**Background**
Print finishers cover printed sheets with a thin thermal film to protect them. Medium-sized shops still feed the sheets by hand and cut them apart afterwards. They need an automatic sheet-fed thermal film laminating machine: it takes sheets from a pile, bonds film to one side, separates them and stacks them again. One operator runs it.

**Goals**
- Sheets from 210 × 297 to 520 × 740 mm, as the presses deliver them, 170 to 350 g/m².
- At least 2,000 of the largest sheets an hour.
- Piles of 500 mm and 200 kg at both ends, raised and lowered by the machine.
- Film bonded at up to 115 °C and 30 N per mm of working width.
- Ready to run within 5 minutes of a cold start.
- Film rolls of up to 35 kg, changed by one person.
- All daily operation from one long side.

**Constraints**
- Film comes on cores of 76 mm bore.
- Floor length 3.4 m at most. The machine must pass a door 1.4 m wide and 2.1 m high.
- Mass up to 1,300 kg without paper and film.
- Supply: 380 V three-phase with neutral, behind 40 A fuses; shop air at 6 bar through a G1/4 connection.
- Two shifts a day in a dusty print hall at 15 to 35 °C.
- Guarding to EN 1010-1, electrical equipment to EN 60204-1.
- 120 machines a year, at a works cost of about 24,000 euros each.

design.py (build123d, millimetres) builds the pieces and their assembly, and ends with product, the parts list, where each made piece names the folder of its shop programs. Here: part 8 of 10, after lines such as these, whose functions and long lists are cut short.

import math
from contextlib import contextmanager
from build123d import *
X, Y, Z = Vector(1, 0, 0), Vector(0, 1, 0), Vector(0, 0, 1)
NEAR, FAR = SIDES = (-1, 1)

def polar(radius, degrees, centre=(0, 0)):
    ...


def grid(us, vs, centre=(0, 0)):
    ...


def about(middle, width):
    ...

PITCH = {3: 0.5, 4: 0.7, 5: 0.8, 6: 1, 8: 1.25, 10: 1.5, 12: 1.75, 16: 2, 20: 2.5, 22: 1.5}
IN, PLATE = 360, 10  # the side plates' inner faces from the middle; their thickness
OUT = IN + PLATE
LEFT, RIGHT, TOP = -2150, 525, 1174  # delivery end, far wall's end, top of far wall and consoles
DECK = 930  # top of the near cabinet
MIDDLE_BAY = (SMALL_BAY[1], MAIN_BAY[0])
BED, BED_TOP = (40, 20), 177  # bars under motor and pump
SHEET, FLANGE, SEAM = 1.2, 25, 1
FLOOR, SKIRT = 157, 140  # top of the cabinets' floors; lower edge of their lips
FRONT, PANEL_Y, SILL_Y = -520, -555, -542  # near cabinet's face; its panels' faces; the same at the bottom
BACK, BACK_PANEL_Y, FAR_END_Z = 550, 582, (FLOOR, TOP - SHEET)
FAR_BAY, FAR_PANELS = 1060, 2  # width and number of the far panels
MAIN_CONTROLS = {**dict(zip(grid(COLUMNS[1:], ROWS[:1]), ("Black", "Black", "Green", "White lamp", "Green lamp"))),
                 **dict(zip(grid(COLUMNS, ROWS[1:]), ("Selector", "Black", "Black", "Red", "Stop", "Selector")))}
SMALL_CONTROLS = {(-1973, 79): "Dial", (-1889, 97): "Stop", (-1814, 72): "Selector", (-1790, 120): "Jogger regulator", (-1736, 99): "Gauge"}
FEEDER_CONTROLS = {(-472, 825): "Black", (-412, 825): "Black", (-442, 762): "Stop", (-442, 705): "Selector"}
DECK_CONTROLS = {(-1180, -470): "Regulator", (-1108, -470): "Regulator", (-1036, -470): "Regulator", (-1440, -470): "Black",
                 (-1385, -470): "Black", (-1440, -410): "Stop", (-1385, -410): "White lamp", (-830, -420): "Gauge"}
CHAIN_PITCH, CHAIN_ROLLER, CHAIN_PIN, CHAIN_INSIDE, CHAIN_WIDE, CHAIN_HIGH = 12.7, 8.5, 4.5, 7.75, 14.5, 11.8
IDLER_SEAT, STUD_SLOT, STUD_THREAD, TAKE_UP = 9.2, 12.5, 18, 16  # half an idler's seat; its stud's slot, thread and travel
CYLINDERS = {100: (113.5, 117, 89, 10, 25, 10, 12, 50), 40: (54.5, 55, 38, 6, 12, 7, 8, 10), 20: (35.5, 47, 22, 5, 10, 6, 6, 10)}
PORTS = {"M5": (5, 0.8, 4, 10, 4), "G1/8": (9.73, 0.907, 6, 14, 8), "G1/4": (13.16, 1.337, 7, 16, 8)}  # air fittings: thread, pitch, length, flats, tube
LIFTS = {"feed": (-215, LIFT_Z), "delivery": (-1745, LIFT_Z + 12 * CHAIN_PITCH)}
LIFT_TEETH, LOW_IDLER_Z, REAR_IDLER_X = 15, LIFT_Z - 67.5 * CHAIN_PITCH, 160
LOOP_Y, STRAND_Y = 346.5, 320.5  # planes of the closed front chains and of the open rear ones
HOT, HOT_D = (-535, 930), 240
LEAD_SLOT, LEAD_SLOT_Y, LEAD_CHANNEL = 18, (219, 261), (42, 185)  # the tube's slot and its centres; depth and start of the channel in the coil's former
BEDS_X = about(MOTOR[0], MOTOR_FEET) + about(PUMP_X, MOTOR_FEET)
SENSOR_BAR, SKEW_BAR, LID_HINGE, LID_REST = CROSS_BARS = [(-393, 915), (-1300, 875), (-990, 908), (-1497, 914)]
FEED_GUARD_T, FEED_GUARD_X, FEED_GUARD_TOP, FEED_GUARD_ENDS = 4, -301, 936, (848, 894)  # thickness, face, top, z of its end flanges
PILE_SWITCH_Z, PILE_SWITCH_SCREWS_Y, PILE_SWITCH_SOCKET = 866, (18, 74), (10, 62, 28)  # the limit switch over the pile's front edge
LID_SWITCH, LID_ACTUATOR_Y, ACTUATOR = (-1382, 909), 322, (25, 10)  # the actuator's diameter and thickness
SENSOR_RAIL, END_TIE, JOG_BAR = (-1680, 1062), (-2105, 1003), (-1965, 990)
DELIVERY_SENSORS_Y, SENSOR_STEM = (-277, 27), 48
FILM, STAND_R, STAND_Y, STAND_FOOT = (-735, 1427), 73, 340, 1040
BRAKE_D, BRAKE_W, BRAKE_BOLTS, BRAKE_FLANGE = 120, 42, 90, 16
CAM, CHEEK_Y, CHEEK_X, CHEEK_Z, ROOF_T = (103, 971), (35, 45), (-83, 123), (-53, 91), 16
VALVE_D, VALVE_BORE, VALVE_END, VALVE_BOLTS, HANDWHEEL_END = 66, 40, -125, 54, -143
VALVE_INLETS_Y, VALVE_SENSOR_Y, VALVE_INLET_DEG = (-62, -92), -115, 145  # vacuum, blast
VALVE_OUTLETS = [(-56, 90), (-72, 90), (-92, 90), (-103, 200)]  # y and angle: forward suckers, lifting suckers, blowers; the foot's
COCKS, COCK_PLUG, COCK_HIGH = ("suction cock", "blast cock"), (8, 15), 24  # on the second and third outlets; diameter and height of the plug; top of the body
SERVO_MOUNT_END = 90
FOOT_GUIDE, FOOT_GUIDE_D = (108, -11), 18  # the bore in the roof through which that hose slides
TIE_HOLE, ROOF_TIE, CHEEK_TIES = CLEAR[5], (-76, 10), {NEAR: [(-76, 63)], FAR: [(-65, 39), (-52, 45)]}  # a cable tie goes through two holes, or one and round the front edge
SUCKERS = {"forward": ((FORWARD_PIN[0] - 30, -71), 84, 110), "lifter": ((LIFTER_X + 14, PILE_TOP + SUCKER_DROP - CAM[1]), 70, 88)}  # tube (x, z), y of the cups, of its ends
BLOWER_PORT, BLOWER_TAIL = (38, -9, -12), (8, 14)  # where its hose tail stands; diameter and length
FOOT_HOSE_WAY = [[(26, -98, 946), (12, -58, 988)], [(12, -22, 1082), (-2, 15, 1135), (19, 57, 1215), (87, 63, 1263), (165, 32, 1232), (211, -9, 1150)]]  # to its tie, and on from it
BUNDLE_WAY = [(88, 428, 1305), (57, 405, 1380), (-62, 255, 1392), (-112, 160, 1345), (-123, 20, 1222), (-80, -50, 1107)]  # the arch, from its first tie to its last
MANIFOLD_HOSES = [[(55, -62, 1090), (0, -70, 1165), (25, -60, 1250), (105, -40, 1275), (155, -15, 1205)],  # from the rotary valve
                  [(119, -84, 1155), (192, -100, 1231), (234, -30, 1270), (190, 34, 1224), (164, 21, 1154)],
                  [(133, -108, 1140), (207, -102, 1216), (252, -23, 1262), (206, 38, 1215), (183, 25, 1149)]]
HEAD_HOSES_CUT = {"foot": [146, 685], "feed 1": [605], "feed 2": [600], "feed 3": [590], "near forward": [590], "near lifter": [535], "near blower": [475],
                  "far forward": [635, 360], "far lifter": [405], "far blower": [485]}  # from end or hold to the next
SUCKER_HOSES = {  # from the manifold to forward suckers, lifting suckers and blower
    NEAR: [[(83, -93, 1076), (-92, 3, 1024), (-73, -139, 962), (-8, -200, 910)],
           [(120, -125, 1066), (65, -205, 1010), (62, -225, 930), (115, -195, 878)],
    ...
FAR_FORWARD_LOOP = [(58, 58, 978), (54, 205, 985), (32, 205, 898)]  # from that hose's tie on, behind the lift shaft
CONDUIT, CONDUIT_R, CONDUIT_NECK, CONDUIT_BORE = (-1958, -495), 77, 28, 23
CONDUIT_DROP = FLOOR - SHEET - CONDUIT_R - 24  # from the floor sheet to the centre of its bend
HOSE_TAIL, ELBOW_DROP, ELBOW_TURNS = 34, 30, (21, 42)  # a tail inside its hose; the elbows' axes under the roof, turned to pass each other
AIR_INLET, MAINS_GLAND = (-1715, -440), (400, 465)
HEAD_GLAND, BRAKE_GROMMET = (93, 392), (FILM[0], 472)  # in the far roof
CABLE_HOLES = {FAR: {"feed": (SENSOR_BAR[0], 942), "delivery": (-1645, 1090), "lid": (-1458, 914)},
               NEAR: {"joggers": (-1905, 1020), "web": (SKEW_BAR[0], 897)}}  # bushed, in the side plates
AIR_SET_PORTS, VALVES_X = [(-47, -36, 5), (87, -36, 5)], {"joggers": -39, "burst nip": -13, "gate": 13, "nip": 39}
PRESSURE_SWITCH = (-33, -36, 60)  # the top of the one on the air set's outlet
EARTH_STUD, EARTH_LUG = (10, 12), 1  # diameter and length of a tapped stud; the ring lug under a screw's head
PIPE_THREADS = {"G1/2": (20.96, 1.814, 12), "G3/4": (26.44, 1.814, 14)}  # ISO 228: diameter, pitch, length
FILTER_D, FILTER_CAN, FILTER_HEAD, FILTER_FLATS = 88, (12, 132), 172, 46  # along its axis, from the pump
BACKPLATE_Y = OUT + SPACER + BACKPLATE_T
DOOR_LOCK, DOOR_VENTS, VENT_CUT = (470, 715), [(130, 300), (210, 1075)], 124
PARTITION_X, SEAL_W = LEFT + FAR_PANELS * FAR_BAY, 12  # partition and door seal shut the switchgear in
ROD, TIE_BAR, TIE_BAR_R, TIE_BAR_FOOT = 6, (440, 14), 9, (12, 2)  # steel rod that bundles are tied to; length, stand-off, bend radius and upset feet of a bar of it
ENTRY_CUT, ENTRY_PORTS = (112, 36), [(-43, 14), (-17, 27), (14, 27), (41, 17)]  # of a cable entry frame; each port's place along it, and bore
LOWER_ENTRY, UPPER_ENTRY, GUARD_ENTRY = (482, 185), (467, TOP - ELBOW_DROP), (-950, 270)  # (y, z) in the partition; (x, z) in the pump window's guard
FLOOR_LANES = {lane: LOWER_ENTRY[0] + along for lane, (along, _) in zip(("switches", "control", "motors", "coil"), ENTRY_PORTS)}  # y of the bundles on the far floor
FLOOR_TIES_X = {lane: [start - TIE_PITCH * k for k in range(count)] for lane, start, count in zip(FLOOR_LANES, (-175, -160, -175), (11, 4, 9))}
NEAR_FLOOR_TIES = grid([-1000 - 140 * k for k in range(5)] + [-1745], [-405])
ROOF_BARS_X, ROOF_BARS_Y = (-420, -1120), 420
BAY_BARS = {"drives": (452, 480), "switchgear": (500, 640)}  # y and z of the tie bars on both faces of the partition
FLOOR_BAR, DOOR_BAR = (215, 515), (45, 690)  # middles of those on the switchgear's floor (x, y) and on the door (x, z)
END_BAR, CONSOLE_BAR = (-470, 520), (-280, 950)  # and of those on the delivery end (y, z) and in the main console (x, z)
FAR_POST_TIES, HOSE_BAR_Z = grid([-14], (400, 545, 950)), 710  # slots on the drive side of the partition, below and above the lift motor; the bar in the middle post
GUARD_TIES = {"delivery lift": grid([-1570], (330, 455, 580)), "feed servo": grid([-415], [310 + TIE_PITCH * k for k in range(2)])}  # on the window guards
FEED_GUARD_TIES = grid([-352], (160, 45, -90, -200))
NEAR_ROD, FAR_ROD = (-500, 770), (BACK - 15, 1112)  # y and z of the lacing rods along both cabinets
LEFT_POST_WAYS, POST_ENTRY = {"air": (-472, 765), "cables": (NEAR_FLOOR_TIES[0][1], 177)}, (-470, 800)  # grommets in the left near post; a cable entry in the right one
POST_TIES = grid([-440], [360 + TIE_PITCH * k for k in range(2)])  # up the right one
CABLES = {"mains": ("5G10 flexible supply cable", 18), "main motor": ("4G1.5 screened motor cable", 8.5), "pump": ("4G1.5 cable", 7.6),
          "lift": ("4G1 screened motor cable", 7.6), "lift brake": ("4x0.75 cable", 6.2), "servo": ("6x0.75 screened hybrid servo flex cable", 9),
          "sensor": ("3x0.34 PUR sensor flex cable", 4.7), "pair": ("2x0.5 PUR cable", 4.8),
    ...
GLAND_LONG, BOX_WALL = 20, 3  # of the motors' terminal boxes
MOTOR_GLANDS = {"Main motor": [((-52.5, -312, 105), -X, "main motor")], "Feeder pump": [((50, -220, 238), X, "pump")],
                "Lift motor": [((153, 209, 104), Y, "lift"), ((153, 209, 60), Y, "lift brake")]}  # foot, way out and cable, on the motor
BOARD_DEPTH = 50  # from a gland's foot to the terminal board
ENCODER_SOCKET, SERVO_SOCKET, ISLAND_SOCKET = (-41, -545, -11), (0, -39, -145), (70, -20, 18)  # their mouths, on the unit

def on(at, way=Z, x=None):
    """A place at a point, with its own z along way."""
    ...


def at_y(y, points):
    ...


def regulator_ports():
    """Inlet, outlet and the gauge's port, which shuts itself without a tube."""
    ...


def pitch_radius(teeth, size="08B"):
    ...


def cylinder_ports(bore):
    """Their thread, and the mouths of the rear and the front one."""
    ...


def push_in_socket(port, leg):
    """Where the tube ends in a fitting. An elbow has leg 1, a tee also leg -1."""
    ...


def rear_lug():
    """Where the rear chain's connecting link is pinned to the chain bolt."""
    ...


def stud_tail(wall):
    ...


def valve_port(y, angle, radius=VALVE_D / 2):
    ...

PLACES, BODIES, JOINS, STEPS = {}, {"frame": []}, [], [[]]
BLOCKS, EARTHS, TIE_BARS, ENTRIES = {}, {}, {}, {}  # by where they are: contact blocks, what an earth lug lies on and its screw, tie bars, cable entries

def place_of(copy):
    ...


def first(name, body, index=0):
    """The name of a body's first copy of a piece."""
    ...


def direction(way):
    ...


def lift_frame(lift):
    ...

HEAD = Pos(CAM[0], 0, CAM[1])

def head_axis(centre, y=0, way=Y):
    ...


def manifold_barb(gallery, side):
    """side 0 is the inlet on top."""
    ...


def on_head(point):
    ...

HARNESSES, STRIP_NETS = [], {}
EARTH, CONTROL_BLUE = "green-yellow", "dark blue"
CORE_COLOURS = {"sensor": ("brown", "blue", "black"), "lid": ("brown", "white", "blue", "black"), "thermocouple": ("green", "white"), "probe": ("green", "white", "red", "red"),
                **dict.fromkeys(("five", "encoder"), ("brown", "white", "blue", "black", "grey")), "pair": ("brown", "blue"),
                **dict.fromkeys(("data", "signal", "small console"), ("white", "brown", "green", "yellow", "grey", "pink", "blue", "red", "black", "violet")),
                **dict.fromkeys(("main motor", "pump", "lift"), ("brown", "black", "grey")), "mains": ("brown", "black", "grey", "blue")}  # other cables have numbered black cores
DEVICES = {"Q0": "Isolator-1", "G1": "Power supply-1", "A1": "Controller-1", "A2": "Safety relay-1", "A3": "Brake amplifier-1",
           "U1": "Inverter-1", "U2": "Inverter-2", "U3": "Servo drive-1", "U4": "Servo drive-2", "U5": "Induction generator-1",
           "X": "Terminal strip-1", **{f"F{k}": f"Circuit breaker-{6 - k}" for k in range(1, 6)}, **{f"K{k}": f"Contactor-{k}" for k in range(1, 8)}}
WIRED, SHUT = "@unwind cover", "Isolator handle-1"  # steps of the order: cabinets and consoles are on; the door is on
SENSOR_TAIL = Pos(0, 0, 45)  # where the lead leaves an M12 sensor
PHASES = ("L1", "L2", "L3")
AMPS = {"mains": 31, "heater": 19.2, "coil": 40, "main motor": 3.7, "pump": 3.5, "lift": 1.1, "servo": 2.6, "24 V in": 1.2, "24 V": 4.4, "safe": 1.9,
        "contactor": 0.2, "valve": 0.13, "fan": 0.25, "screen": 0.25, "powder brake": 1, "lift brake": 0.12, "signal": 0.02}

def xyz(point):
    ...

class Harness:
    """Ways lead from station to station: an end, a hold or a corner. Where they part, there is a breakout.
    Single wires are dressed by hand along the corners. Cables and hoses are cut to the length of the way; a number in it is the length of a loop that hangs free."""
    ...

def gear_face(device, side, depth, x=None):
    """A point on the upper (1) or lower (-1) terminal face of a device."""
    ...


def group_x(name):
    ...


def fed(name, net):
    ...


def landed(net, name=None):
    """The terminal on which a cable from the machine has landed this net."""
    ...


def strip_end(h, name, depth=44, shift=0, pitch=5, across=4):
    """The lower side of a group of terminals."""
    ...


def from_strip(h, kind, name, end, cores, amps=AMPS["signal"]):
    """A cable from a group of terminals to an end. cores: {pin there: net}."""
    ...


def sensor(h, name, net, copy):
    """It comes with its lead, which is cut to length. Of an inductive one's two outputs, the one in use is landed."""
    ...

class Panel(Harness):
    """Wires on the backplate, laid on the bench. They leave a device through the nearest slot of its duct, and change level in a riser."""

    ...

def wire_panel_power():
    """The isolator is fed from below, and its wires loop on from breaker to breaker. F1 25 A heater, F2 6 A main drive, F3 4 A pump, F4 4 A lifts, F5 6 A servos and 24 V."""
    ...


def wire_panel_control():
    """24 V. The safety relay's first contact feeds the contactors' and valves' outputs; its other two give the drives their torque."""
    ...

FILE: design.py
def wire_panel_signals():
    """Pulses, set values and measurements, in screened cables. All screens are clamped to the rail at the controller's or the strip's end."""
    h = Panel("Panel signals", "signals", "control")
    for k, (drive, name) in enumerate((("U3", "feed"), ("U4", "head"))):
        h.screened("signal", *[(f"{name} {net}", f"A1.P{k}{pin[0]}", f"{drive}.{pin}") for net, pin in (("pulse", "PUL"), ("direction", "DIR"), ("return", "SG"))])
    for k, (drive, name) in enumerate((("U1", "speed"), ("U5", "heat"), ("A3", "tension"))):
        h.screened("signal", (f"{name} set", f"A1.AO{k}", f"{drive}.AI"), (f"{name} return", f"A1.AO{k}G", f"{drive}.AG"))
    for kind, pins in (("signal", {"encoder A": "HA", "encoder B": "HB", "encoder Z": "HZ"}), ("signal", {"RS485 +": "D+", "RS485 -": "D-", "RS485 ground": "SG"}),
                       ("signal", {"dial 10V": "REF", "dial": "AI0", "dial ground": "AG"}),
                       *[("thermocouple", {f"probe {k} K{pole}": f"T{k}{pole}" for pole in "+-"}) for k in (1, 2)]):
        h.screened(kind, *[(net, landed(net), f"A1.{pin}") for net, pin in pins.items()])
    h.dress()


# ---- Mains, motors and the far cabinet

BAY_Z = LOWER_ENTRY[1]  # of the bundles that come in through the lower entry


def entry_grip(h, where, port):
    place = place_of(ENTRIES[where]) * Pos(ENTRY_PORTS[port][0], 0, -1.5)
    return h.grip(ENTRIES[where], place.position, place.z_axis.direction)


def lane_grip(h, lane):
    return entry_grip(h, "lower", list(FLOOR_LANES).index(lane))


def floor_ties(h, lane):
    return [h.tie("Far floor-1", (x, FLOOR_LANES[lane], FLOOR), Z, X) for x in FLOOR_TIES_X[lane]]


def bar_ties(h, name, alongs, off):
    """On a tie bar, so far from its middle."""
    places = [place_of(TIE_BARS[name]) * Pos(along, 0, TIE_BAR[1]) for along in alongs]
    return [h.tie(TIE_BARS[name], place.position + off * ROD / 2, off, place.x_axis.direction) for place in places]


def rod_ties(h, side, xs, off):
    """On the lacing rod of the near or the far cabinet."""
    return [h.tie(f"Lacing rod-{1 + (side == FAR)}", Vector(x, *(FAR_ROD if side == FAR else NEAR_ROD)) + off * ROD / 2, off, X) for x in xs]


def lug(h, where, out):
    """An earth wire's ring, alone under its screw."""
    seat, screw = EARTHS[where]
    place = place_of(screw) * Pos(0, 0, -EARTH_LUG)
    return h.end(f"{where} earth", seat, "ring M6", place.position, out, row=place.z_axis.direction)


def motor_end(h, name, copy, k=0):
    """A point before a motor's gland, the gland, and the terminal board behind it."""
    foot, way, _ = MOTOR_GLANDS[copy.rpartition("-")[0]][k]
    place = place_of(copy) * on(foot, way)
    at, out = place.position, place.z_axis.direction
    return at + out * 75, h.grip(copy, at + out * GLAND_LONG / 2, out), h.terminals(name, copy, at - out * BOARD_DEPTH, out, place.x_axis.direction, 9, 2)


def motor_cores(name):
    return {f"{phase}1": f"{name} {phase}" for phase in "UVW"} | {"PE": "PE"}


def servo_cable(h, name, drive, motor, side, **more):
    """One hybrid cable carries power and feedback, from a plug on the drive to an M17 plug on the motor."""
    h.end(drive, DEVICES[drive], "pluggable 5.08 6", gear_face(drive, side, 115), Z * side, row=Y, keyed="coding pins")
    h.port(name, motor, "M17 6", on(SERVO_SOCKET, -Y), **more)
    cores = [(f"{name} {net}", k + 1, k + 1, AMPS["servo" if k < 3 else "signal"]) for k, net in enumerate(("U", "V", "W", "", "data +", "data -"))]
    h.cable("servo", drive, name, [("PE", 4, 4) if k == 3 else core for k, core in enumerate(cores)])
    return drive, name


def wire_mains():
    """3 m of cord go on to the building's 40 A fuses. Its earth core is left the longest, so that it lets go last."""
    h, (x, y), lying = Harness("Mains", WIRED), MAINS_GLAND, CABLES["mains"][1] / 2 + 0.5
    h.end("supply", None, "open", (LEFT, BACK + 150, lying), X)
    h.end("jacket", None, "strip", (x, y, FLOOR + 35), Z)
    live, earths = strip_end(h, "mains", pitch=12), strip_end(h, "earths", 24, 10, pitch=10)
    h.lay("supply", (100, BACK + 150, lying), (x, y, lying), h.grip("Mains gland-1", (x, y, FLOOR - 12), Z), "jacket", (x, y, FLOOR + 58), h.ahead(live, 28), live)
    h.lay("jacket", (x, y, FLOOR + 56), (x - 45, y + 10, FLOOR + 70), (x - 50, y - 30, FLOOR + 72), h.ahead(earths, 30), earths)
    nets = (*PHASES, "N", "PE")
    h.cable("mains", "supply", "jacket", [(net, k + 1, k + 1, AMPS["mains"] if net in PHASES else AMPS["servo"]) for k, net in enumerate(nets)])
    for k, (net, colour) in enumerate(zip(nets, (*CORE_COLOURS["mains"], EARTH))):
        h.wire(net, f"jacket.{k + 1}", fed(earths if net == "PE" else live, net), 10, colour, AMPS["mains"] if net in PHASES else AMPS["servo"])
    frame, floor = lug(h, "frame", X), lug(h, "far cabinet", X)
    h.lay(earths, h.ahead(earths, 109), floor)
    h.lay(earths, h.ahead(earths, 62), Vector(h.ahead(frame, 30)) + Y * 4, frame)
    for end in (frame, floor):
        h.wire("PE", fed(earths, "PE"), f"{end}.1", 10)


def wire_motors():
    """Screened cables run unbroken from their drives, and are clamped there and in the motors' EMC glands."""
    h, y, low = Harness("Motors", WIRED), FLOOR_LANES["motors"], FLOOR + 12
    entry, ties, turn = lane_grip(h, "motors"), floor_ties(h, "motors"), 62
    drives = {drive: gear_face(drive, -1, y - BACKPLATE_Y) for drive in ("U3", "U2", "U1")}
    strip = strip_end(h, "motors", across=7, pitch=6)
    forks = [(drives[drive].X - turn, y, BAY_Z) for drive in ("U3", "U2", "U2")]
    h.lay(strip, h.ahead(strip, 42), (group_x("motors"), FLOOR_BAR[1], BAY_Z), *bar_ties(h, "floor", [20], Z), *forks[1::-1], entry, *ties)
    servo_cable(h, "feed servo", "U3", "Gear servo-1", -1)
    for (drive, at), fork in zip(drives.items(), forks):
        if drive != "U3":
            h.terminals(drive, DEVICES[drive], at, -Z, X, 10)
        h.lay(fork, (at.X, y, BAY_Z), drive)
    # Feed lift: up the tie bar on the partition
    bar = bar_ties(h, "drives", (-70, 70), -X)
    h.lay(ties[0], (-255, y, low), (-255, 480, 290), (h.position(bar[0]).X - 7, BAY_BARS["drives"][0], 320), *bar)
    for name, k in (("feed lift", 0), ("feed lift brake", 1)):
        before, *rest = motor_end(h, name, "Lift motor-1", k)
        h.lay(bar[1], before + Z * 20, *rest)
    h.cable("lift", "U2", "feed lift", [(net, pin[0] if net != "PE" else pin, pin) for pin, net in motor_cores("feed lift").items()], AMPS["lift"])
    from_strip(h, "lift brake", strip, "feed lift brake", {"B1": "feed brake", "B2": "N", "T1": "thermal 1", "T2": "in feed lift cool"}, AMPS["lift brake"])
    # Feed servo: up the nip window's guard
    guard = [h.tie("Nip window guard-1", (x, OUT + SHEET, z), Y, Z) for x, z in GUARD_TIES["feed servo"]]
    x = GUARD_TIES["feed servo"][0][0]
    h.lay(ties[1], (x, y, low), (x, OUT + 6, 245), *guard, (x, OUT + 6, 540), h.ahead("feed servo", 115), "feed servo")
    # Main motor and pump: through the pump window's guard
    port, side, bed_z = entry_grip(h, "guard", 3), BEDS_X[3] + BED[0] / 2, BED_TOP - BED[1] / 2
    x, _, z = h.position(port)
    h.lay(ties[4], (x + 165, y, low), (x, y, z), port, (x, 320, z))
    before, *rest = motor_end(h, "main motor", "Main motor-1")
    h.lay((x, 320, z), (x, 250, z), before - X * 15, *rest)
    before, *rest = motor_end(h, "pump", "Feeder pump-1")
    h.lay((x, 320, z), (x, 270, z), (side + 4, 165, bed_z), *[h.tie("Bed bar-4", (side, along, bed_z), X, Y) for along in (55, -55, -175)], (side + 4, before.Y, bed_z), before, *rest)
    h.cable("main motor", "U1", "main motor", [(net, pin[0] if net != "PE" else pin, pin) for pin, net in motor_cores("main motor").items()], AMPS["main motor"])
    from_strip(h, "pump", strip, "pump", motor_cores("pump"), AMPS["pump"])
    # Delivery lift: up the pump window's guard. Its brake's rectifier hangs on the motor's own terminals
    guard = [h.tie("Pump window guard-1", (x, OUT + SHEET, z), Y, Z) for x, z in GUARD_TIES["delivery lift"]]
    x = GUARD_TIES["delivery lift"][0][0]
    h.lay(ties[-1], (x + 150, y, low), (x, OUT + 10, 235), *guard)
    for name, k in (("delivery lift", 0), ("delivery lift contact", 1)):
        before, *rest = motor_end(h, name, "Lift motor-2", k)
        h.lay(guard[-1], before + Z * 20, *rest)
    from_strip(h, "lift", strip, "delivery lift", motor_cores("delivery lift"), AMPS["lift"])
    from_strip(h, "lift brake", strip, "delivery lift contact", {"T1": "thermal 2", "T2": "in delivery lift cool"})


def wire_coil():
    """The coil's own litz leads, which are threaded through its tube with it, and the two of its cut-out. All are in glass braid, and keep to a lane of their own."""
    h, y, (x, z), (depth, start) = Harness("Induction coil", WIRED), FLOOR_LANES["coil"], HOT, LEAD_CHANNEL
    h.end("winding", "Induction coil-1", "lead", (x + depth - 12, start, z), Y, row=Z, pitch=5)
    h.terminals("U5", DEVICES["U5"], gear_face("U5", -1, 120), -Z, X, 20)
    strip, rod = strip_end(h, "coil", across=2), rod_ties(h, FAR, (-450, -305, -160), -Z)
    post = [h.tie(f"Far post-{FAR_PANELS}", (PARTITION_X + u, BACK - SHEET, w), -Y, Z) for u, w in FAR_POST_TIES[::-1]]
    fork, bush = (group_x("coil") - 40, y + 2, FLOOR + TIE_BAR[1]), h.grip("Cable bush-1", place_of("Cable bush-1").position, Y)
    post_x, back, high = PARTITION_X + FAR_POST_TIES[0][0], BACK - 9, FAR_ROD[1] - 11
    h.lay("winding", (x + depth - 12, LEAD_SLOT_Y[0] - 4, z), (x, LEAD_SLOT_Y[1], z), bush, (x, back, z), (x, FAR_ROD[0], high), *rod, (post_x, y, high), (post_x, back, 1000), *post,
          (post_x, y, 340), (-150, y, 275), (-150, y, BAY_Z), lane_grip(h, "coil"), *bar_ties(h, "floor", (-110, 35), Y), fork,
          (h.position("U5").X, y + 3, fork[2]), "U5", cover="white braid")
    h.lay(fork, (group_x("coil"), y, fork[2] + 40), h.ahead(strip, 30), strip)
    for k in (1, 2):
        h.wire(f"coil {k}", f"U5.HF{k}", f"winding.{k}", 10, "white silicone", AMPS["coil"], 6.9)
    for k, net in ((3, "heat limit"), (4, "K7 on")):
        h.wire(net, fed(strip, net), f"winding.{k}", 0.5, "blue silicone", AMPS["contactor"], 2.1)


def wire_lift_switches():
    """The delivery lift's upper one goes with the sensors."""
    h, y, low = Harness("Lift switches", WIRED), FLOOR_LANES["switches"], FLOOR + 5
    strip, ties, fork = strip_end(h, "switches", 28, across=6), floor_ties(h, "switches"), (-80, y, BAY_Z - 6)
    h.lay(strip, (group_x("switches"), y - 6, BAY_Z), lane_grip(h, "switches"), fork, *ties)
    for k, (lift, start) in enumerate(zip(LIFTS, (fork, ties[-1]))):
        for what, number in (("low", 3 * k + 1), ("zone NC", 3 * k + 3)):
            end = sensor(h, strip, f"in {lift} {what}", f"Proximity switch-{number}")
            x, _, z = h.position(end)
            h.lay(start, *[(x + 110, y, max(z - 12, low)), (x + 55, OUT + 28, z)] * k, h.ahead(end, 22 if k else 45), end)  # the delivery's pass behind a levelling screw
    bar, end = bar_ties(h, "drives", (-170, -30), -Y), sensor(h, strip, "in feed high NC", "Proximity switch-2")
    h.lay(fork, (-125, y, BAY_Z - 4), (-125, y, 228), (h.position(bar[0]).X, y + 6, 270), *bar, (h.position(bar[0]).X, y + 4, 625), h.ahead(end, 26), end)


def wire_sensors():
    """Along the tie bars under the far roof, and through bushes in the far side plate. Nothing but silicone, PTFE and PUR goes near the heated roller."""
    h, y, high = Harness("Sensors", WIRED), ROOF_BARS_Y, TOP - SHEET - TIE_BAR[1] - 10
    strip, entry = strip_end(h, "sensors", 50, across=9), entry_grip(h, "upper", 3)
    ties = [tie for k in (1, 2) for tie in bar_ties(h, f"roof {k}", (195, 75, -65, -185), -Z)]
    _, entry_y, entry_z = h.position(entry)
    bar, down = bar_ties(h, "switchgear", (195, 65, -65, -195), Y), (PARTITION_X + 16, BAY_BARS["switchgear"][0] + 12)
    h.lay(*ties[::-1], entry, (10, entry_y, entry_z), (10, entry_y, 1095), (*down, 1000), *bar, (*down, 236), h.ahead(strip, 44), strip)
    h.end("brake", "Powder brake-1", "lead", (*BRAKE_GROMMET, FILM[1] - BRAKE_D / 2), -Z)
    h.lay(ties[3], (BRAKE_GROMMET[0] + 60, BRAKE_GROMMET[1], high - 12), (*BRAKE_GROMMET, high - 12), "brake")
    from_strip(h, "pair", strip, "brake", {1: "brake +", 2: "brake -"}, AMPS["powder brake"])
    end, rod = sensor(h, strip, "in delivery high NC", "Proximity switch-5"), rod_ties(h, FAR, (-1540, -1685, -1830), Z)
    x, _, z = h.position(end)
    h.lay(ties[-1], (-1380, y, high), (-1480, FAR_ROD[0], FAR_ROD[1] + 6), *rod, (x, FAR_ROD[0] - 8, FAR_ROD[1] + 9), (x, OUT + 45, z + 70), h.ahead(end, 30), end)
    x, z = CABLE_HOLES[FAR]["lid"]
    h.port("lid", "Lid switch-1", "M8 4", on((-18, -11, z - LID_SWITCH[1]), -X))
    h.lay(ties[-1], (x + 40, y, high), (x, OUT + 4, 1085), h.stick("Far side plate-1", (x, OUT, 1030), Y, Z), (x, OUT + 3, 1005), (x, OUT + 24, z + 35), (x, OUT + 24, z), (x, IN - 11, z), "lid")
    from_strip(h, "lid", strip, "lid", dict(enumerate(stop_contacts("sensors").values(), 1)))
    # Over the feed: on top of the feed guard, away from the heated roller
    (x, z), over, lane = CABLE_HOLES[FAR]["feed"], FEED_GUARD_TOP + 7, FEED_GUARD_TIES[0][0]
    guard, fork = [h.tie("Feed guard-1", (*seat, FEED_GUARD_TOP), Z, Y) for seat in FEED_GUARD_TIES], (x, 312, over)
    h.lay(ties[1], (x, y, high), (x, y - 5, z), h.grip("Cable bush-4", (x, IN + PLATE / 2, z), Y), fork, (x + 9, 215, over), (lane, 190, over), *guard)
    for k, start in enumerate((fork, guard[1])):
        end = sensor(h, strip, f"in sheet {k + 1}", f"Optical sensor-{k + 1}")
        h.lay(start, Vector(h.ahead(end, 28)) + Y * 38, h.ahead(end, 28), end)
    for k, limit in enumerate((("heat call", "heat link"), ("heat link", "heat limit"))):  # a bridge on the strip puts their thermostats in series
        end = h.port(f"probe {k + 1}", f"Roller sensor-{k + 1}", "lead", SENSOR_TAIL)
        turn = Vector(h.ahead(end, 21))
        top = Vector(turn.X, turn.Y, over + 22)
        h.lay(*([guard[-1], top + Y * 36] if k else [fork, top + Vector(-42, 4, 0)]), top, turn, end)
        from_strip(h, "probe", strip, end, dict(enumerate((f"probe {k + 1} K+", f"probe {k + 1} K-", *limit), 1)), AMPS["contactor"])
    h.port("pile switch", "Pile switch-1", "M12 4", Pos(PILE_SWITCH_SOCKET))
    h.lay(guard[0], (lane, 125, over - 2), (FEED_GUARD_X - 22, 85, over + 22), h.ahead("pile switch", 72), "pile switch")
    from_strip(h, "pair", strip, "pile switch", {1: "raise call", 2: "raise"})
    # Over the delivery: along the sensor rail, to a plug pair for each sensor
    (x, z), (rail_x, rail_z) = CABLE_HOLES[FAR]["delivery"], SENSOR_RAIL
    rail = [h.tie("Sensor rail-1", (rail_x + 15, along, rail_z - 5), X, Y) for along in (255, 110, -40)]
    h.lay(ties[-1], (-1400, y, high), (x + 110, OUT + 21, z), (x, OUT + 21, z), (x, IN - 30, z), (rail_x + 19, 300, rail_z - 5), *rail)
    for k, start in enumerate((rail[-1], rail[0])):
        plug, cores = wire_delivery_sensor(k)
        socket = h.end(f"delivery {k + 1}", None, "M8 3", plug, Y, mates=f"Delivery sensor {k + 1}.plug")
        h.lay(start, socket)
        from_strip(h, "sensor", strip, socket, cores)


def wire_delivery_sensor(k):
    """Its lead goes up the stem before the plug is screwed on; the spare length hangs in a loop."""
    h, along, (x, z) = Harness(f"Delivery sensor {k + 1}", WIRED), DELIVERY_SENSORS_Y[k], SENSOR_RAIL
    side, cores = x + 18, {1: "+24V", 3: "0V", 4: f"in delivery {k + 1}"}
    plug, tie = (side + 3, along + 135, z + 5), h.tie("Sensor rail-1", (x + 15, along + 72, z + 5), X, Y)
    h.port("sensor", f"Optical sensor-{k + 4}", "lead", SENSOR_TAIL)
    h.end("plug", None, "M8 3", plug, -Y, mates=f"Sensors.delivery {k + 1}", fitted_in_place=True)
    loop = [(along + 18, z + 5), (along + 18, z - 84), (along + 62, z - 84), (along + 62, z - 20)]
    h.lay("plug", tie, *[(side + 2 * n, *corner) for n, corner in enumerate(loop)], (side + 8, along + 45, z + 32), (x, along, z + 32), "sensor")
    h.cable("sensor", "plug", "sensor", [(net, pin, pin) for pin, net in cores.items()])
    return plug, cores


def wire_door():
    """The loom rises in a loose quarter turn beside the hinge. The fans' leads lie on the door's skin, clear of the drives."""
    h, skin = Harness("Door", SHUT), BACK_PANEL_Y - SHEET
    strip, earths = strip_end(h, "supply", 50), strip_end(h, "earths", 50, -2)
    fork, bar = (group_x("supply") - 40, FLOOR_BAR[1] - 30, 222), bar_ties(h, "door", (-190, -65, 65, 190), Vector(0.8, 0.6, 0))
    (fixed,), (x, y, z) = bar_ties(h, "floor", [-55], Z), h.position(bar[0]) + Vector(4, 3, 0)
    h.lay(strip, h.ahead(strip, 58), fork, (h.position(fixed).X + 35, FLOOR_BAR[1], FLOOR + 26), fixed)
    h.lay(earths, h.ahead(earths, 58), fork)
    h.lay(fixed, 430, (75, FLOOR_BAR[1] + 5, 195), (x - 12, y - 18, 320), (x + 2, y - 4, 440), bar[0], cover="spiral")
    h.lay(*bar)
    stud = lug(h, "door", Z)
    h.lay(bar[0], (x, y + 2, z + 45), (h.position(stud).X, skin - 5, z + 45), stud)
    h.wire("PE", fed("earths", "PE"), f"{stud}.1", 6)
    for k, ((fan_x, fan_z), side, start) in enumerate(zip(DOOR_VENTS, (1, -1), (bar[0], bar[-1]))):
        end, turn = h.terminals(f"fan {k + 1}", f"Filter fan-{k + 1}", (fan_x - 30, skin - 8, fan_z + side * VENT_CUT / 2), Z * side), h.position(start).Z + 32
        base = h.stick("Door-1", (fan_x - 30, skin, turn - 35 * side), -Y, Z)
        h.lay(start, (x, y + 3, turn), (fan_x - 30, skin - 3, turn), base, end)
        from_strip(h, "pair", strip, end, {"+": "+24V", "-": "0V"}, AMPS["fan"])


# ---- Control stations and the near cabinet

CONSOLE_LOOM_Y = -470
STOP_CHAIN = ("main console", "feeder", "deck", "small console", "sensors")  # four stop buttons, then the lid's switch, in both channels


def stop_contacts(name):
    k = STOP_CHAIN.index(name)
    return {10 * channel + 1 + step: f"stop {channel}-{k + step}" for channel in (1, 2) for step in (0, 1)}


def station_nets(name):
    """For each contact block, in the order of its controls: {terminal: net}."""
    def button(what):
        return {13: "+24V", 14: f"in {what}"}

    def lamp(net):
        return {"X1": net, "X2": "0V"}

    return {"main console": [button("pump"), button("feeder"), button("start"), lamp("+24V"), lamp("running lamp"), button("heat"), button("jog"),
                             {13: "reset 5", 14: "reset"}, {11: "+24V", 12: "in stop NC"}, stop_contacts("main console"), button("nip")],
            "feeder": [button("pile up"), button("pile down"), stop_contacts("feeder"), button("pile auto")],
            "deck": [button("delivery up"), button("delivery down"), stop_contacts("deck"), lamp("+24V")],
            "small console": [{1: "dial ground", 2: "dial", 3: "dial 10V"}, stop_contacts("small console"), button("joggers")]}[name]


def wire_station(h, name, source, controls, more={}):
    """Single wires from source to the contact blocks; a net that several share is looped on. Gives the blocks' ends, and the nets on the source's pins."""
    blocks, last = {}, {}
    for copy, nets in zip([BLOCKS[point] for point in controls if point in BLOCKS], station_nets(name)):
        place = place_of(copy) * on((0, 0, -45), -Z)
        blocks[h.terminals(copy.replace("Contact block-", "S"), copy, place.position, place.z_axis.direction, place.x_axis.direction, 12, 2)] = nets
    pins = {net: k + 1 for k, net in enumerate(dict.fromkeys(net for nets in (more | blocks).values() for net in nets.values()))}
    for end, nets in (more | blocks).items():
        for pin, net in nets.items():
            colour, amps = {"+24V": ("red", 0.4), "0V": ("white", 0.4)}.get(net, (CONTROL_BLUE, AMPS["signal"]))
            h.wire(net, last.get(net, f"{source}.{pins[net]}"), f"{end}.{pin}", 0.5, colour, amps)
            last[net] = f"{end}.{pin}"
    return list(blocks), {pin: net for net, pin in pins.items()}


def console_plug(word):
    return Vector({"main": -450, "small": -2095}[word], CONSOLE_LOOM_Y, DECK - 25)

def wire_console(word, controls):
    """Its loom is made on the bench, and ends in a plug under the console."""
    name, plug, more = f"{word} console", console_plug(word), {}
    h, (y, z) = Harness(name.capitalize(), "Counter-1" if word == "main" else "Panel nut-5"), {"main": (FRONT + 23, CONSOLE_BAR[1] + 6), "small": (-440, 1005)}[word]
    if word == "main":
        more = {h.port("screen", "Touch panel-1", "pluggable 5.08 2", on((55, -35, -32), -Z), row=X): {1: "+24V", 2: "0V"},
                h.port("counter", "Counter-1", "ferrule", on((-10, 0, -60), -Z), row=X, pitch=5): {1: "+24V", 2: "0V", 3: "count"}}
    blocks, pins = wire_station(h, name, "plug", controls, more)
    h.end("plug", None, f"Mini-Fit 2x{math.ceil(len(pins) / 2)}", plug, Z, row=X, mates=f"Controls.{name} plug")
    drops = {end: (h.position(end).X, y, z) for end in [*blocks, *more]}
    ties = bar_ties(h, "console", (-115, 8, 128), Vector(0, 1, 0.6).normalized()) if word == "main" else []
    h.lay(*sorted({*drops.values(), (plug.X + 18, y, z), *ties}, key=lambda station: h.position(station).X), cover="ties")
    h.lay("plug", (plug.X, plug.Y, z), (plug.X + 18, y, z))
    for end, drop in drops.items():
        h.headings.setdefault(xyz(drop), X)
        h.lay(drop, h.ahead(end, 30 if end == "screen" else 20), end)
    return pins


def wire_controls():
    """One multicore to each station. They cross the machine on a bed bar. Those for the delivery end go on along the near floor and through the conduit;
    the others rise on the right post to the near cabinet's rod."""
    h, y, turn = Harness("Controls", WIRED), FLOOR_LANES["control"], 46
    groups = [strip_end(h, name, 50, across=8 if name == "main console" else 4) for name in ("main console", "feeder", "deck", "small console", "air", "data")]
    groups.append(strip_end(h, "earths", 50, -14, across=1))
    forks = [(h.position(name).X - turn, y, BAY_Z) for name in groups[:-1]]
    ties, port = floor_ties(h, "control"), entry_grip(h, "guard", 1)
    (x, _, z), bed_x, over = h.position(port), BEDS_X[0], BED_TOP + 14
    bed = [h.tie("Bed bar-1", (bed_x, along, BED_TOP), Z, Y) for along in (20, -105, -230)]
    sill = (bed_x, -OUT + 35, over + 18)
    h.lay("earths", h.ahead("earths", 24), (h.position("earths").X, y, BAY_Z), *forks[::-1], lane_grip(h, "control"), *ties, (x + 160, y, FLOOR + 14), (x, y, z), port,
          (x, 215, z), (bed_x - 12, 90, over), *bed, (bed_x, -275, over), sill)
    for name, start in zip(groups, forks):
        h.lay(start, (h.position(name).X, y, BAY_Z), h.ahead(name, 22), name)
    encoder = h.port("encoder", "Main motor-1", "M12 5", on(ENCODER_SOCKET, -X))
    h.lay(bed[0], (bed_x, -30, over), (bed_x - 60, -140, BED_TOP + 40), h.ahead(encoder, 85), encoder)
    from_strip(h, "encoder", "data", encoder, {1: "+24V", 2: "encoder A", 3: "0V", 4: "encoder B", 5: "encoder Z"}, 0.05)
    post, post_x, post_y = [h.tie("Right post-1", (MIDDLE_BAY[1] - SHEET, *seat), -X, Z) for seat in POST_TIES], MIDDLE_BAY[1] - 13, POST_TIES[0][0]
    rod_y, lane, (way_y, way_z) = NEAR_ROD[0], NEAR_ROD[1] + 11, (POST_ENTRY[0], POST_ENTRY[1] - ENTRY_PORTS[2][0])
    fork, right, left = (post_x - 75, way_y, 700), rod_ties(h, NEAR, (-600, -460, -320, -180), Z), rod_ties(h, NEAR, (-930, -1070, -1210, -1330), Z)
    h.lay(sill, (bed_x, post_y, over + 40), (post_x, post_y, 300), *post, (post_x, post_y, 570), (fork[0], way_y, 660), fork, (fork[0], way_y, way_z), (post_x + 55, way_y, way_z), *right)
    h.lay(fork, (fork[0], rod_y + 14, lane + 6), *left)
    floor, (loop_x, loop_y) = [h.tie("Near floor-1", (*seat, FLOOR), Z, X) for seat in NEAR_FLOOR_TIES], CONDUIT
    loop = [(loop_x + u, loop_y, FLOOR - SHEET - CONDUIT_DROP + w) for u, w in [polar(CONDUIT_R / math.cos(math.pi / 8), -22.5 - 45 * k) for k in range(4)]]
    riser, beyond = bar_ties(h, "delivery end", (-145, 0, 145), X), rod_ties(h, NEAR, (-2050, -1910), Z)
    riser_x = h.position(riser[0]).X + 7
    h.lay(sill, (bed_x, NEAR_FLOOR_TIES[0][1], over + 18), (bed_x - 105, NEAR_FLOOR_TIES[0][1], FLOOR + 9), *floor[:-1],
          (MIDDLE_BAY[0], *LEFT_POST_WAYS["cables"]), floor[-1], (loop_x + CONDUIT_R, loop_y + 100, 235), (loop_x + CONDUIT_R, loop_y, 250), *loop,
          (loop_x - CONDUIT_R, loop_y, 220), (riser_x, END_BAR[0], 315), *riser, (riser_x, rod_y + 14, lane + 6), *beyond)
    # Consoles: a plug each, and an earth wire to a stud
    for word, controls, way, earth_way in (("main", MAIN_CONTROLS, [right[0], (console_plug("main").X - 10, rod_y, lane + 6)], [right[-1], (-85, rod_y, lane), (-75, -450, 880), (-14, -450, 895)]),
                                           ("small", SMALL_CONTROLS, [riser[-1], (riser_x, END_BAR[0], 720)], [riser[-1], (LEFT + 22, -450, 760)])):
        name, plug, pins = f"{word} console", console_plug(word), wire_console(word, controls)
        end, stud = h.end(f"{name} plug", None, f"Mini-Fit 2x{math.ceil(len(pins) / 2)}", plug, -Z, row=X, mates=f"{name.capitalize()}.plug"), lug(h, name, -Z)
        h.lay(*way, h.ahead(end, 50), end)
        from_strip(h, name, name, end, pins, 0.4)
        h.lay(*earth_way, stud)
        h.wire("PE", fed("earths", "PE"), f"{stud}.1", 6)
    screen, (tie,) = h.port("screen data", "Touch panel-1", "D-sub 9", on((-20, 10, -32), -Z), row=X), bar_ties(h, "console", [-160], Vector(0, 0.8, -0.6))
    x, y, z = h.position(tie)
    h.lay(right[1], (x + 62, rod_y + 1, lane + 8), (x + 62, y + 4, z - 1), tie, (x - 42, y + 3, z), (x - 85, -455, 1005), h.ahead(screen, 70), screen)
    from_strip(h, "data", "data", screen, {2: "RS485 +", 1: "RS485 -", 5: "RS485 ground"})
    # Feeder plate and deck: the jacket ends before the blocks
    for name, controls, start, way in (("feeder", FEEDER_CONTROLS, right[-1], [(-145, rod_y, lane - 3), (-115, -470, lane)]),
                                       ("deck", DECK_CONTROLS, left[-1], [(-1375, rod_y, lane), (-1400, -455, lane + 35)])):
        jacket = h.end(f"{name} jacket", None, "strip", way[-1], (Vector(way[-1]) - Vector(way[-2])).normalized())
        blocks, pins = wire_station(h, name, jacket, controls)
        h.lay(start, way[0], jacket)
        for end in blocks:
            h.lay(jacket, Vector(way[-1]) + (Vector(way[-1]) - Vector(way[-2])).normalized() * 18, h.ahead(end, 20), end)
        from_strip(h, "station", name, jacket, pins, 0.4)
    # The web sensor's lead runs along the skew bar, away from the skew wheel's holder
    (x, z), web = CABLE_HOLES[NEAR]["web"], sensor(h, "deck", "in web", "Optical sensor-3")
    bar, tail = [h.tie("Cross bar-4", (x, along, SKEW_BAR[1] + 10), Z, Y) for along in (-105, -200, -295)], h.position(web)
    h.lay(web, h.ahead(web, 18.5), (tail.X + 10, -42, tail.Z + 16), (x, -80, SKEW_BAR[1] + 13), *bar, (x, -330, z), (x, -OUT - 50, z), (x, rod_y + 12, lane + 14), left[2])
    island, switch = h.port("valves", "Valve island-1", "M12 5", on(ISLAND_SOCKET, X)), h.port("pressure switch", "Air set-1", "M12 4", Pos(PRESSURE_SWITCH))
    fork = (-1835, -420, 710)
    h.lay(beyond[1], (-1835, rod_y, lane + 4), (-1835, -420, lane + 12), fork, h.ahead(island, 85), island)
    h.lay(fork, (-1835, -420, 600), h.ahead(switch, 75), switch)
    from_strip(h, "five", "air", island, dict(zip((1, 2, 4, 5), [f"{valve} valve" for valve in VALVES_X])) | {3: "0V"}, 4 * AMPS["valve"])
    from_strip(h, "sensor", "air", switch, {1: "+24V", 3: "0V", 4: "in air pressure"})


# ---- Air

PUSHED_IN = 6


def push_in_end(h, name, copy, leg=1):
    port = "M5" if copy.startswith(("Air tee 4", "Air elbow 4")) else "G1/8"
    return h.port(name, copy, "fitting", push_in_socket(port, leg) * Pos(0, 0, PORTS[port][4] + 9 - PUSHED_IN))


def valve_end(h, valve, side):
    return h.port(f"{valve} valve {'A' if side < 0 else 'B'}", "Valve island-1", "fitting", on((VALVES_X[valve], PUSHED_IN - 64, 12 * side), -Y))


def regulator_end(h, name, copy, k):
    return h.port(name, copy, "fitting", on(regulator_ports()[k], -Z) * Pos(0, 0, -PUSHED_IN))


def pipe_air():
    """Inlet, air set, valve island. Each valve's working line goes through its regulator; the other goes straight to the cylinders."""
    h = Harness("Air supply", WIRED)
    out, into = [h.port(name, "Air set-1", "fitting", on(port, X * side) * Pos(0, 0, -PUSHED_IN)) for name, port, side in zip(("set out", "set in"), AIR_SET_PORTS, SIDES)]
    inlet, island = h.port("inlet", "Air inlet-1", "fitting", Pos(0, 0, 24 - PUSHED_IN)), h.port("island", "Valve island-1", "fitting", on((0, -16, PUSHED_IN - 30), -Z))
    (_, y, z), foot = h.position(into), h.position(island)
    port, dial = regulator_end(h, "nip gauge port", "Regulator-2", 2), h.port("nip gauge", "Gauge-1", "fitting", on((0, 0, PUSHED_IN - 24), -Z))
    for kind, *way in (("tube", inlet, h.ahead(inlet, 60), (AIR_INLET[0], y, 310), (AIR_INLET[0], y, z), into), ("tube", out, (foot.X, y, z), h.ahead(island, 70), island),
                       ("small tube", port, h.ahead(port, 50), (*tuple(h.position(dial))[:2], h.ahead(port, 50)[2]), dial),
                       *[("tube", push_in_end(h, f"nip tee {n}", f"Air tee 8-{n}", -1), push_in_end(h, f"far nip {n}", f"Air elbow 8-{n}")) for n in (1, 2)]):
        h.lay(*way)
        h.cable(kind, way[0], way[-1])
    h, y, z = Harness("Air lines", WIRED), NEAR_ROD[0] + 13, NEAR_ROD[1]
    ties, fork = rod_ties(h, NEAR, (-1780, -1480, -1370, -1260, -1145, -995, -860, -640, -520), Y), (-1900, y + 5, 715)
    (behind, front), drop = [(MIDDLE_BAY[0] + step, *LEFT_POST_WAYS["air"]) for step in (-40, 40)], (-925, y + 12, 690)
    h.lay(fork, (-1860, y + 4, z), ties[0], behind, front, *ties[1:7], entry_grip(h, "post", 3), *ties[7:])
    h.lay(ties[5], (-935, y + 3, z), drop)
    for k, (valve, fitting, n) in enumerate((("burst nip", "Air elbow 8", 5), ("nip", "Air tee 8", 1), ("gate", "Air elbow 8", 3))):
        a, b = [valve_end(h, valve, side) for side in SIDES]
        for end in (a, b):
            h.lay(end, h.ahead(end, 50), fork)
        into, out = [regulator_end(h, f"{valve} regulator {word}", f"Regulator-{k + 1}", port) for port, word in enumerate(("in", "out"))]
        for end, start in ((into, ties[4 if k else 3]), (out, ties[5 if k else 3])):
            h.lay(start, h.ahead(end, h.position(end).Z - z - 6), end)
        rear, fore = [push_in_end(h, f"{valve} {word}", f"{fitting}-{n + m}") for m, word in enumerate(("rear", "front"))]
        for end, start in ((rear, ties[1]), (fore, front)):
            x, _, high = h.position(end)
            h.lay(*{"burst nip": [start, (x, y + 12, high)], "gate": [ties[-1], (x, y + 8, high)],
                    "nip": [drop, (-905, -450, high), (-885, -352, high), (x, -352, high)]}[valve], end)
        for pair in ((a, into), (out, rear), (b, fore)):
            h.cable("tube", *pair)


def pipe_joggers():
    """The tubes rise on the side plate. Each line passes the bush, loops to a tee on the near jogger and, by a tie on the end tie, on to the far one; the loops take up the joggers' settings."""
    (x, z), regulator, plate = CABLE_HOLES[NEAR]["joggers"], "Jogger regulator-1", "Near side plate-1"

    def rise(valve, lane):
        bases = [h.stick(plate, (lane, -OUT, high), -Y, Z) for high in (800, 925)]
        return [valve, h.ahead(valve, 30), (h.position(valve).X, -458, 725), (lane, -OUT - 3, 770), *bases]

    h = Harness("Jogger supply", WIRED)
    valve, into = valve_end(h, "joggers", -1), regulator_end(h, "regulator in", regulator, 0)
    port, dial = regulator_end(h, "gauge port", regulator, 2), h.port("gauge", "Gauge-2", "fitting", on((0, 0, PUSHED_IN - 24), -Z))
    h.lay(*rise(valve, x - 100), (x - 100, -OUT - 4, 960), (h.position(into).X, -OUT - 22, 1030), h.ahead(into, 42), into)
    h.lay(port, h.ahead(port, 38), h.ahead(dial, 40), dial)
    h.cable("small tube", valve, into)
    h.cable("small tube", port, dial)
    h = Harness("Jogger lines", WIRED)
    back, out = valve_end(h, "joggers", 1), regulator_end(h, "regulator out", regulator, 1)
    base, bush, fork = h.stick(plate, (x + 80, -OUT, z), -Y, X), h.grip("Cable bush-2", (x, -IN - PLATE / 2, z), Y), (x + 4, -295, z)
    middle = h.tie("End tie-1", (END_TIE[0], 0, END_TIE[1] + 20), Z, Y)
    h.lay(base, (x + 38, -OUT - 34, z), (x, -OUT - 28, z), bush, cover="spiral")
    h.lay(bush, fork, cover="conduit 10")
    h.lay(*rise(back, x - 70), (x - 70, -OUT - 4, 955), (x + 125, -OUT - 6, 955), (x + 125, -OUT - 4, z), base)
    h.lay(out, h.ahead(out, 40), (x + 150, -OUT - 10, z + 4), base)
    for n, start in enumerate((back, out)):
        tee, onward, far = push_in_end(h, f"near {n + 1}", f"Air tee 4-{n + 1}"), push_in_end(h, f"onward {n + 1}", f"Air tee 4-{n + 1}", -1), push_in_end(h, f"far {n + 1}", f"Air elbow 4-{n + 1}")
        h.lay(fork, 370 + 15 * n, (x + 8, -265, z + 4 * n), (x + 10 + 6 * n, -215, z + 70), (x - 10, -230, z + 120 + 6 * n), h.ahead(tee, 45), tee)
        h.lay(onward, 520 + 20 * n, h.position(onward) + Vector(20, 10, -35), h.position(onward) + Vector(45, 20, 40), (JOG_BAR[0], -150, z + 70 + 6 * n), middle, 410 + 20 * n, (END_TIE[0] + 40, 180, z + 70 + 6 * n), h.ahead(far, 50), far)
        h.cable("small tube", start, tee)
        h.cable("small tube", onward, far)


# ---- Vacuum, blast and the suction head


def pipe_pump():
    """From the filters up the middle post, and along the far rod to the elbows under the roof."""
    for k, (name, off) in enumerate((("blast", Vector(0, -0.8, -0.6)), ("vacuum", Vector(0, -0.28, 0.96)))):
        h, x, y = Harness(f"Hose from the pump, {name}", WIRED), LEFT + FAR_BAY + 13 * SIDES[1 - k], BACK - SHEET - TIE_BAR[1] - 9
        pump = h.port("pump", f"Pump filter-{2 - k}", "fitting", Pos(0, 0, FILTER_HEAD + 1))
        roof, entry = h.port("roof", f"Hose bulkhead-{k + 1}", "fitting", on((-14, 0, -ELBOW_DROP), -X)), entry_grip(h, "upper", 2 - k)
        post, rod, (pump_x, _, pump_z) = bar_ties(h, "hoses", (25, 170), Vector(0.82 * SIDES[1 - k], -0.57, 0)), rod_ties(h, FAR, (-860, -715, -570), off), h.position(pump)
        reach = (h.position(entry).Y - h.position(roof).Y) / h.ends[roof]["out"][1]
        h.lay(pump, (pump_x, y - 26, pump_z), (x, y - 22, 570 + 30 * k), *post, (x, y - 31, FAR_ROD[1] + off.Z * 16), *rod, h.position(entry) - X * 160, entry, h.ahead(roof, reach), roof)
        h.cable("hose", pump, roof)


def wire_head():
    """Both large hoses and three cables are tied into one arch, which swings as the carriage is set."""
    h, (x, y) = Harness("Head arch", WIRED), HEAD_GLAND
    strip, gland = strip_end(h, "head", 50), h.grip("Mains gland-2", (x, y, TOP + 10), Z)
    drive, servo = servo_cable(h, "head servo", "U4", "Gear servo-2", 1, exit=Vector(-3, -4, 0).normalized())
    down = (PARTITION_X + 8, BACK - 35)
    bases = [h.stick("Partition-1", (PARTITION_X, down[1], z), X, Z) for z in (950, 835, 690, 400)]
    h.lay(gland, (x, y + 4, 1100), (x - 20, down[1] - 10, 1085), (*down, 1030), *bases, (down[0] - 2, down[1], 370), (5, 512, 270), (40, 490, 218), h.ahead(strip, 62), strip)
    h.lay(bases[1], (*down, 770), h.ahead(drive, 70), drive)
    first_tie, *arch, last_tie = BUNDLE_WAY
    h.lay(first_tie, 850, *arch, last_tie, cover="ties")
    h.headings |= {xyz(first_tie): Vector(-2, -1, 10).normalized(), xyz(last_tie): Vector(6, -3, -7).normalized()}
    h.lay(gland, 132, first_tie, cover="spiral")
    for k, name in enumerate(("blast", "vacuum")):
        roof, valve = h.port(f"large hose, {name}, roof", f"Hose bulkhead-{k + 1}", "fitting", Pos(0, 0, 7)), h.port(f"large hose, {name}, valve", f"Large hose barb-{2 - k}", "fitting", Pos(0, 0, 8))
        h.lay(roof, (126, 128)[k], first_tie)
        h.lay(last_tie, (200, 195)[k], valve)
        h.cable("hose", roof, valve)
    pile, mark = [sensor(h, strip, net, first("Proximity switch", "head", k)) for k, net in enumerate(("in pile height", "in head mark"))]
    front = h.tie("Head roof-1", (CAM[0] + CHEEK_X[0], ROOF_TIE[1], CAM[1] + CHEEK_Z[1] - ROOF_T / 2), -X, Y)
    top = h.stick("Servo mount-1", (CAM[0], SERVO_MOUNT_END - 15, CAM[1] + 30), Z, X)
    h.lay(last_tie, 195, (-40, -102, 1060), mark)
    h.lay(last_tie, 157, (-22, -58, 1060), front)
    h.lay(front, (13, 95, 1055), servo)
    h.lay(front, (15, 75, 1050), (55, 75, 1005), top, (170, 80, 1005), h.ahead(pile, 45), pile)


def pipe_head():
    """11 mm hoses: from the rotary valve to the manifold and the foot, and from the manifold to suckers and blowers."""
    def barb(place):
        return next(f"Hose barb-{k + 1}" for k, other in enumerate(PLACES["Hose barb"]) if (other.position - place.position).length < 0.1), Pos(0, 0, 6)

    def tube_end(kind, side):
        centre, _, end = SUCKERS[kind]
        return barb(head_axis(centre, side * end, Y * side))

    h = Harness("Head hoses", WIRED)
    outlets = [barb(HEAD * valve_port(*VALVE_OUTLETS[0])), *[(f"Cock-{k}", Pos(0, 0, COCK_HIGH + 1)) for k in (1, 2)]]
    # Two are held back from the lift shaft, which the head comes up to when it is set for the smallest sheet
    near, (low, high) = at_y(-sum(CHEEK_Y) / 2, [on_head((CHEEK_X[0], CHEEK_TIES[NEAR][0][1]))])[0], [Vector(p) for p in at_y(CHEEK_Y[1], map(on_head, CHEEK_TIES[FAR]))]
    near, far = h.tie("Valve cheek-1", near, -X, Vector(0, 3, 8).normalized()), h.tie("Servo cheek-1", (low + high) / 2, Y, Y.cross(high - low).normalized())
    guide = [(HEAD * Pos(*FOOT_GUIDE, CHEEK_Z[1] - drop)).position for drop in (0, ROOF_T)]
    hoses = {"foot": (barb(HEAD * valve_port(*VALVE_OUTLETS[-1])), [*FOOT_HOSE_WAY[0], near, *FOOT_HOSE_WAY[1], *guide], (first("Hose barb", "feeler"), Pos(0, 0, 6)))}
    hoses |= {f"feed {k + 1}": (outlet, way, barb(manifold_barb(k, 0))) for k, (outlet, way) in enumerate(zip(outlets, MANIFOLD_HOSES))}
    for (side, ways), word in zip(SUCKER_HOSES.items(), ("near", "far")):
        ends = {"forward": tube_end("forward", side), "lifter": tube_end("lifter", side), "blower": (first("Blower", f"{word} blower"), on(BLOWER_PORT, X) * Pos(0, 0, 1))}
        hoses |= {f"{word} {name}": (barb(manifold_barb(k, side)), way, end) for k, (way, (name, end)) in enumerate(zip(ways, ends.items()))}
    for name, (start, way, end) in hoses.items():
        a, b = [h.port(f"{name} {word}", copy, "fitting", place) for word, (copy, place) in (("from", start), ("to", end))]
        way = [*way, far, *FAR_FORWARD_LOOP] if name == "far forward" else way
        cuts = iter(HEAD_HOSES_CUT[name])
        h.lay(*[step for station in (a, *way) for step in ([station, next(cuts)] if isinstance(station, str) else [station])], b)
        h.cable("head hose", a, b)


def harnesses():
    """The machine's cables are listed first, and take their terminals; the backplate's wires then go to those."""
    for lay in (wire_mains, wire_motors, wire_coil, wire_lift_switches, wire_sensors, wire_controls, wire_head, wire_door,
                wire_panel_power, wire_panel_control, wire_panel_signals, pipe_air, pipe_joggers, pipe_pump, pipe_head):
        lay()
    return [harness.entry() for harness in HARNESSES]


def rear_chains():
    r, chains = pitch_radius(LIFT_TEETH), []
    for lift, (_, z) in LIFTS.items():
        for side in SIDES:
            (x, low), frame = rear_lug(), lift_frame(lift)
            stations = [(f"{lift} pile", (x, low + CHAIN_PITCH), Z), ("frame", (REAR_IDLER_X + r, z), Z), ("frame", (REAR_IDLER_X, z + r), -X), (f"{lift} lift shaft", (14, z + r), -X)]
            places = [(body, frame * on((u, side * STRAND_Y, w), way)) for body, (u, w), way in stations]
            chains.append({"d": CHAIN_ROLLER, "finish": BLACK, "through": [[body, list(xyz(place.position)), direction(place.z_axis.direction)] for body, place in places]})
    return chains


# ==================== Assembly and product ====================

S235, DC01, C45, FREE = "mild steel S235", "steel DC01", "steel C45", "free-cutting steel 11SMnPb30"
S355, CASE_STEEL = "structural steel S355", "case-hardening steel 16MnCr5"
ALU, ALU_SHEET, STAINLESS, BRONZE = "aluminium 6061-T6", "aluminium 5052-H32", "stainless steel 304", "phosphor bronze"
DARK, PALE, GREY, BLACK, ZINC = "#383c45 paint", "#dde1dc paint", "#b4b2ae paint", "blackened steel", "zinc steel"


def made(material, finish, **more):
    return {"material": material, "finish": finish, **more}


def bought(name, material, finish, grams, *threads, **more):
    return {"bought": name, "material": material, "finish": finish, "grams": grams, **({"threads": list(threads)} if threads else {}), **more}


def thread(d, start, end, male=False, pitch=None):
    """Between two points, or two heights on the piece's z axis."""
    start, end = [list(p) if isinstance(p, tuple) else [0, 0, p] for p in (start, end)]
    return {"male": male, "d": d, "pitch": pitch or PITCH[d], "from": start, "to": end}


def with_folders(pieces):
    return {name: entry if "bought" in entry else {"folder": name.lower().replace(" ", "_"), **entry} for name, entry in pieces.items()}


def placed(name, piece):
    return [place * piece for place in PLACES[name]]


def port_thread(port, mouth, way, depth):
    return thread(PORTS[port][0], mouth, tuple(Vector(mouth) + way * depth), pitch=PORTS[port][1])


def pipe_thread(size, mouth=(0, 0, 0), way=-Z, male=True):
    d, pitch, long = PIPE_THREADS[size]
    return thread(d, mouth, tuple(Vector(mouth) + way * (long if male else long + 3)), male, pitch)


def cylinder_threads(bore):
    (bolts, m), (port, mouths) = CYLINDERS[bore][2:4], cylinder_ports(bore)
    feet = [thread(m, (x, y, 0), (x, y, 2.5 * m)) for x, y in grid(about(0, bolts), about(0, bolts))]
    return feet + [port_thread(port, mouth, X, PORTS[port][2] + 2.5) for mouth in mouths]


def bought_push_in(kind, port, grams):
    d, pitch, long, _, tube = PORTS[port]
    return bought(f"push-in {kind} {port}, {tube} mm tube, 10 bar", "brass", "nickel", grams, thread(d, 0, -long, True, pitch))


def valve_flows():
    """Through the rotary valve to forward suckers, lifting suckers, blowers and foot, each with the camshaft's angle at which it is open and shut."""
    def mouth(*port):
        return direction((HEAD * valve_port(*port, VALVE_BORE / 2 + 3)).position)

    return [{"of": "air", "bar": 0.6, "in": mouth(VALVE_INLETS_Y[inlet], VALVE_INLET_DEG), "out": mouth(*outlet), "open": {"camshaft": turn}, "shut": {"camshaft": turn + 180}, "bore": 4}
            for outlet, inlet, turn in zip(VALVE_OUTLETS, (0, 0, 1, 1), (185, 90, 40, 145))]


def made_stud(wall):
    return made(C45, ZINC, threads=[thread(12, -stud_tail(wall), STUD_THREAD - stud_tail(wall), True)])


def bought_sprocket(teeth, bore, hub, grams, size="08B"):
    return bought(f"sprocket {size}-1, {teeth} teeth, bore {bore}, keyed", C45, "steel", grams, thread(6, (0, bore / 2, 14), (0, hub / 2, 14)))
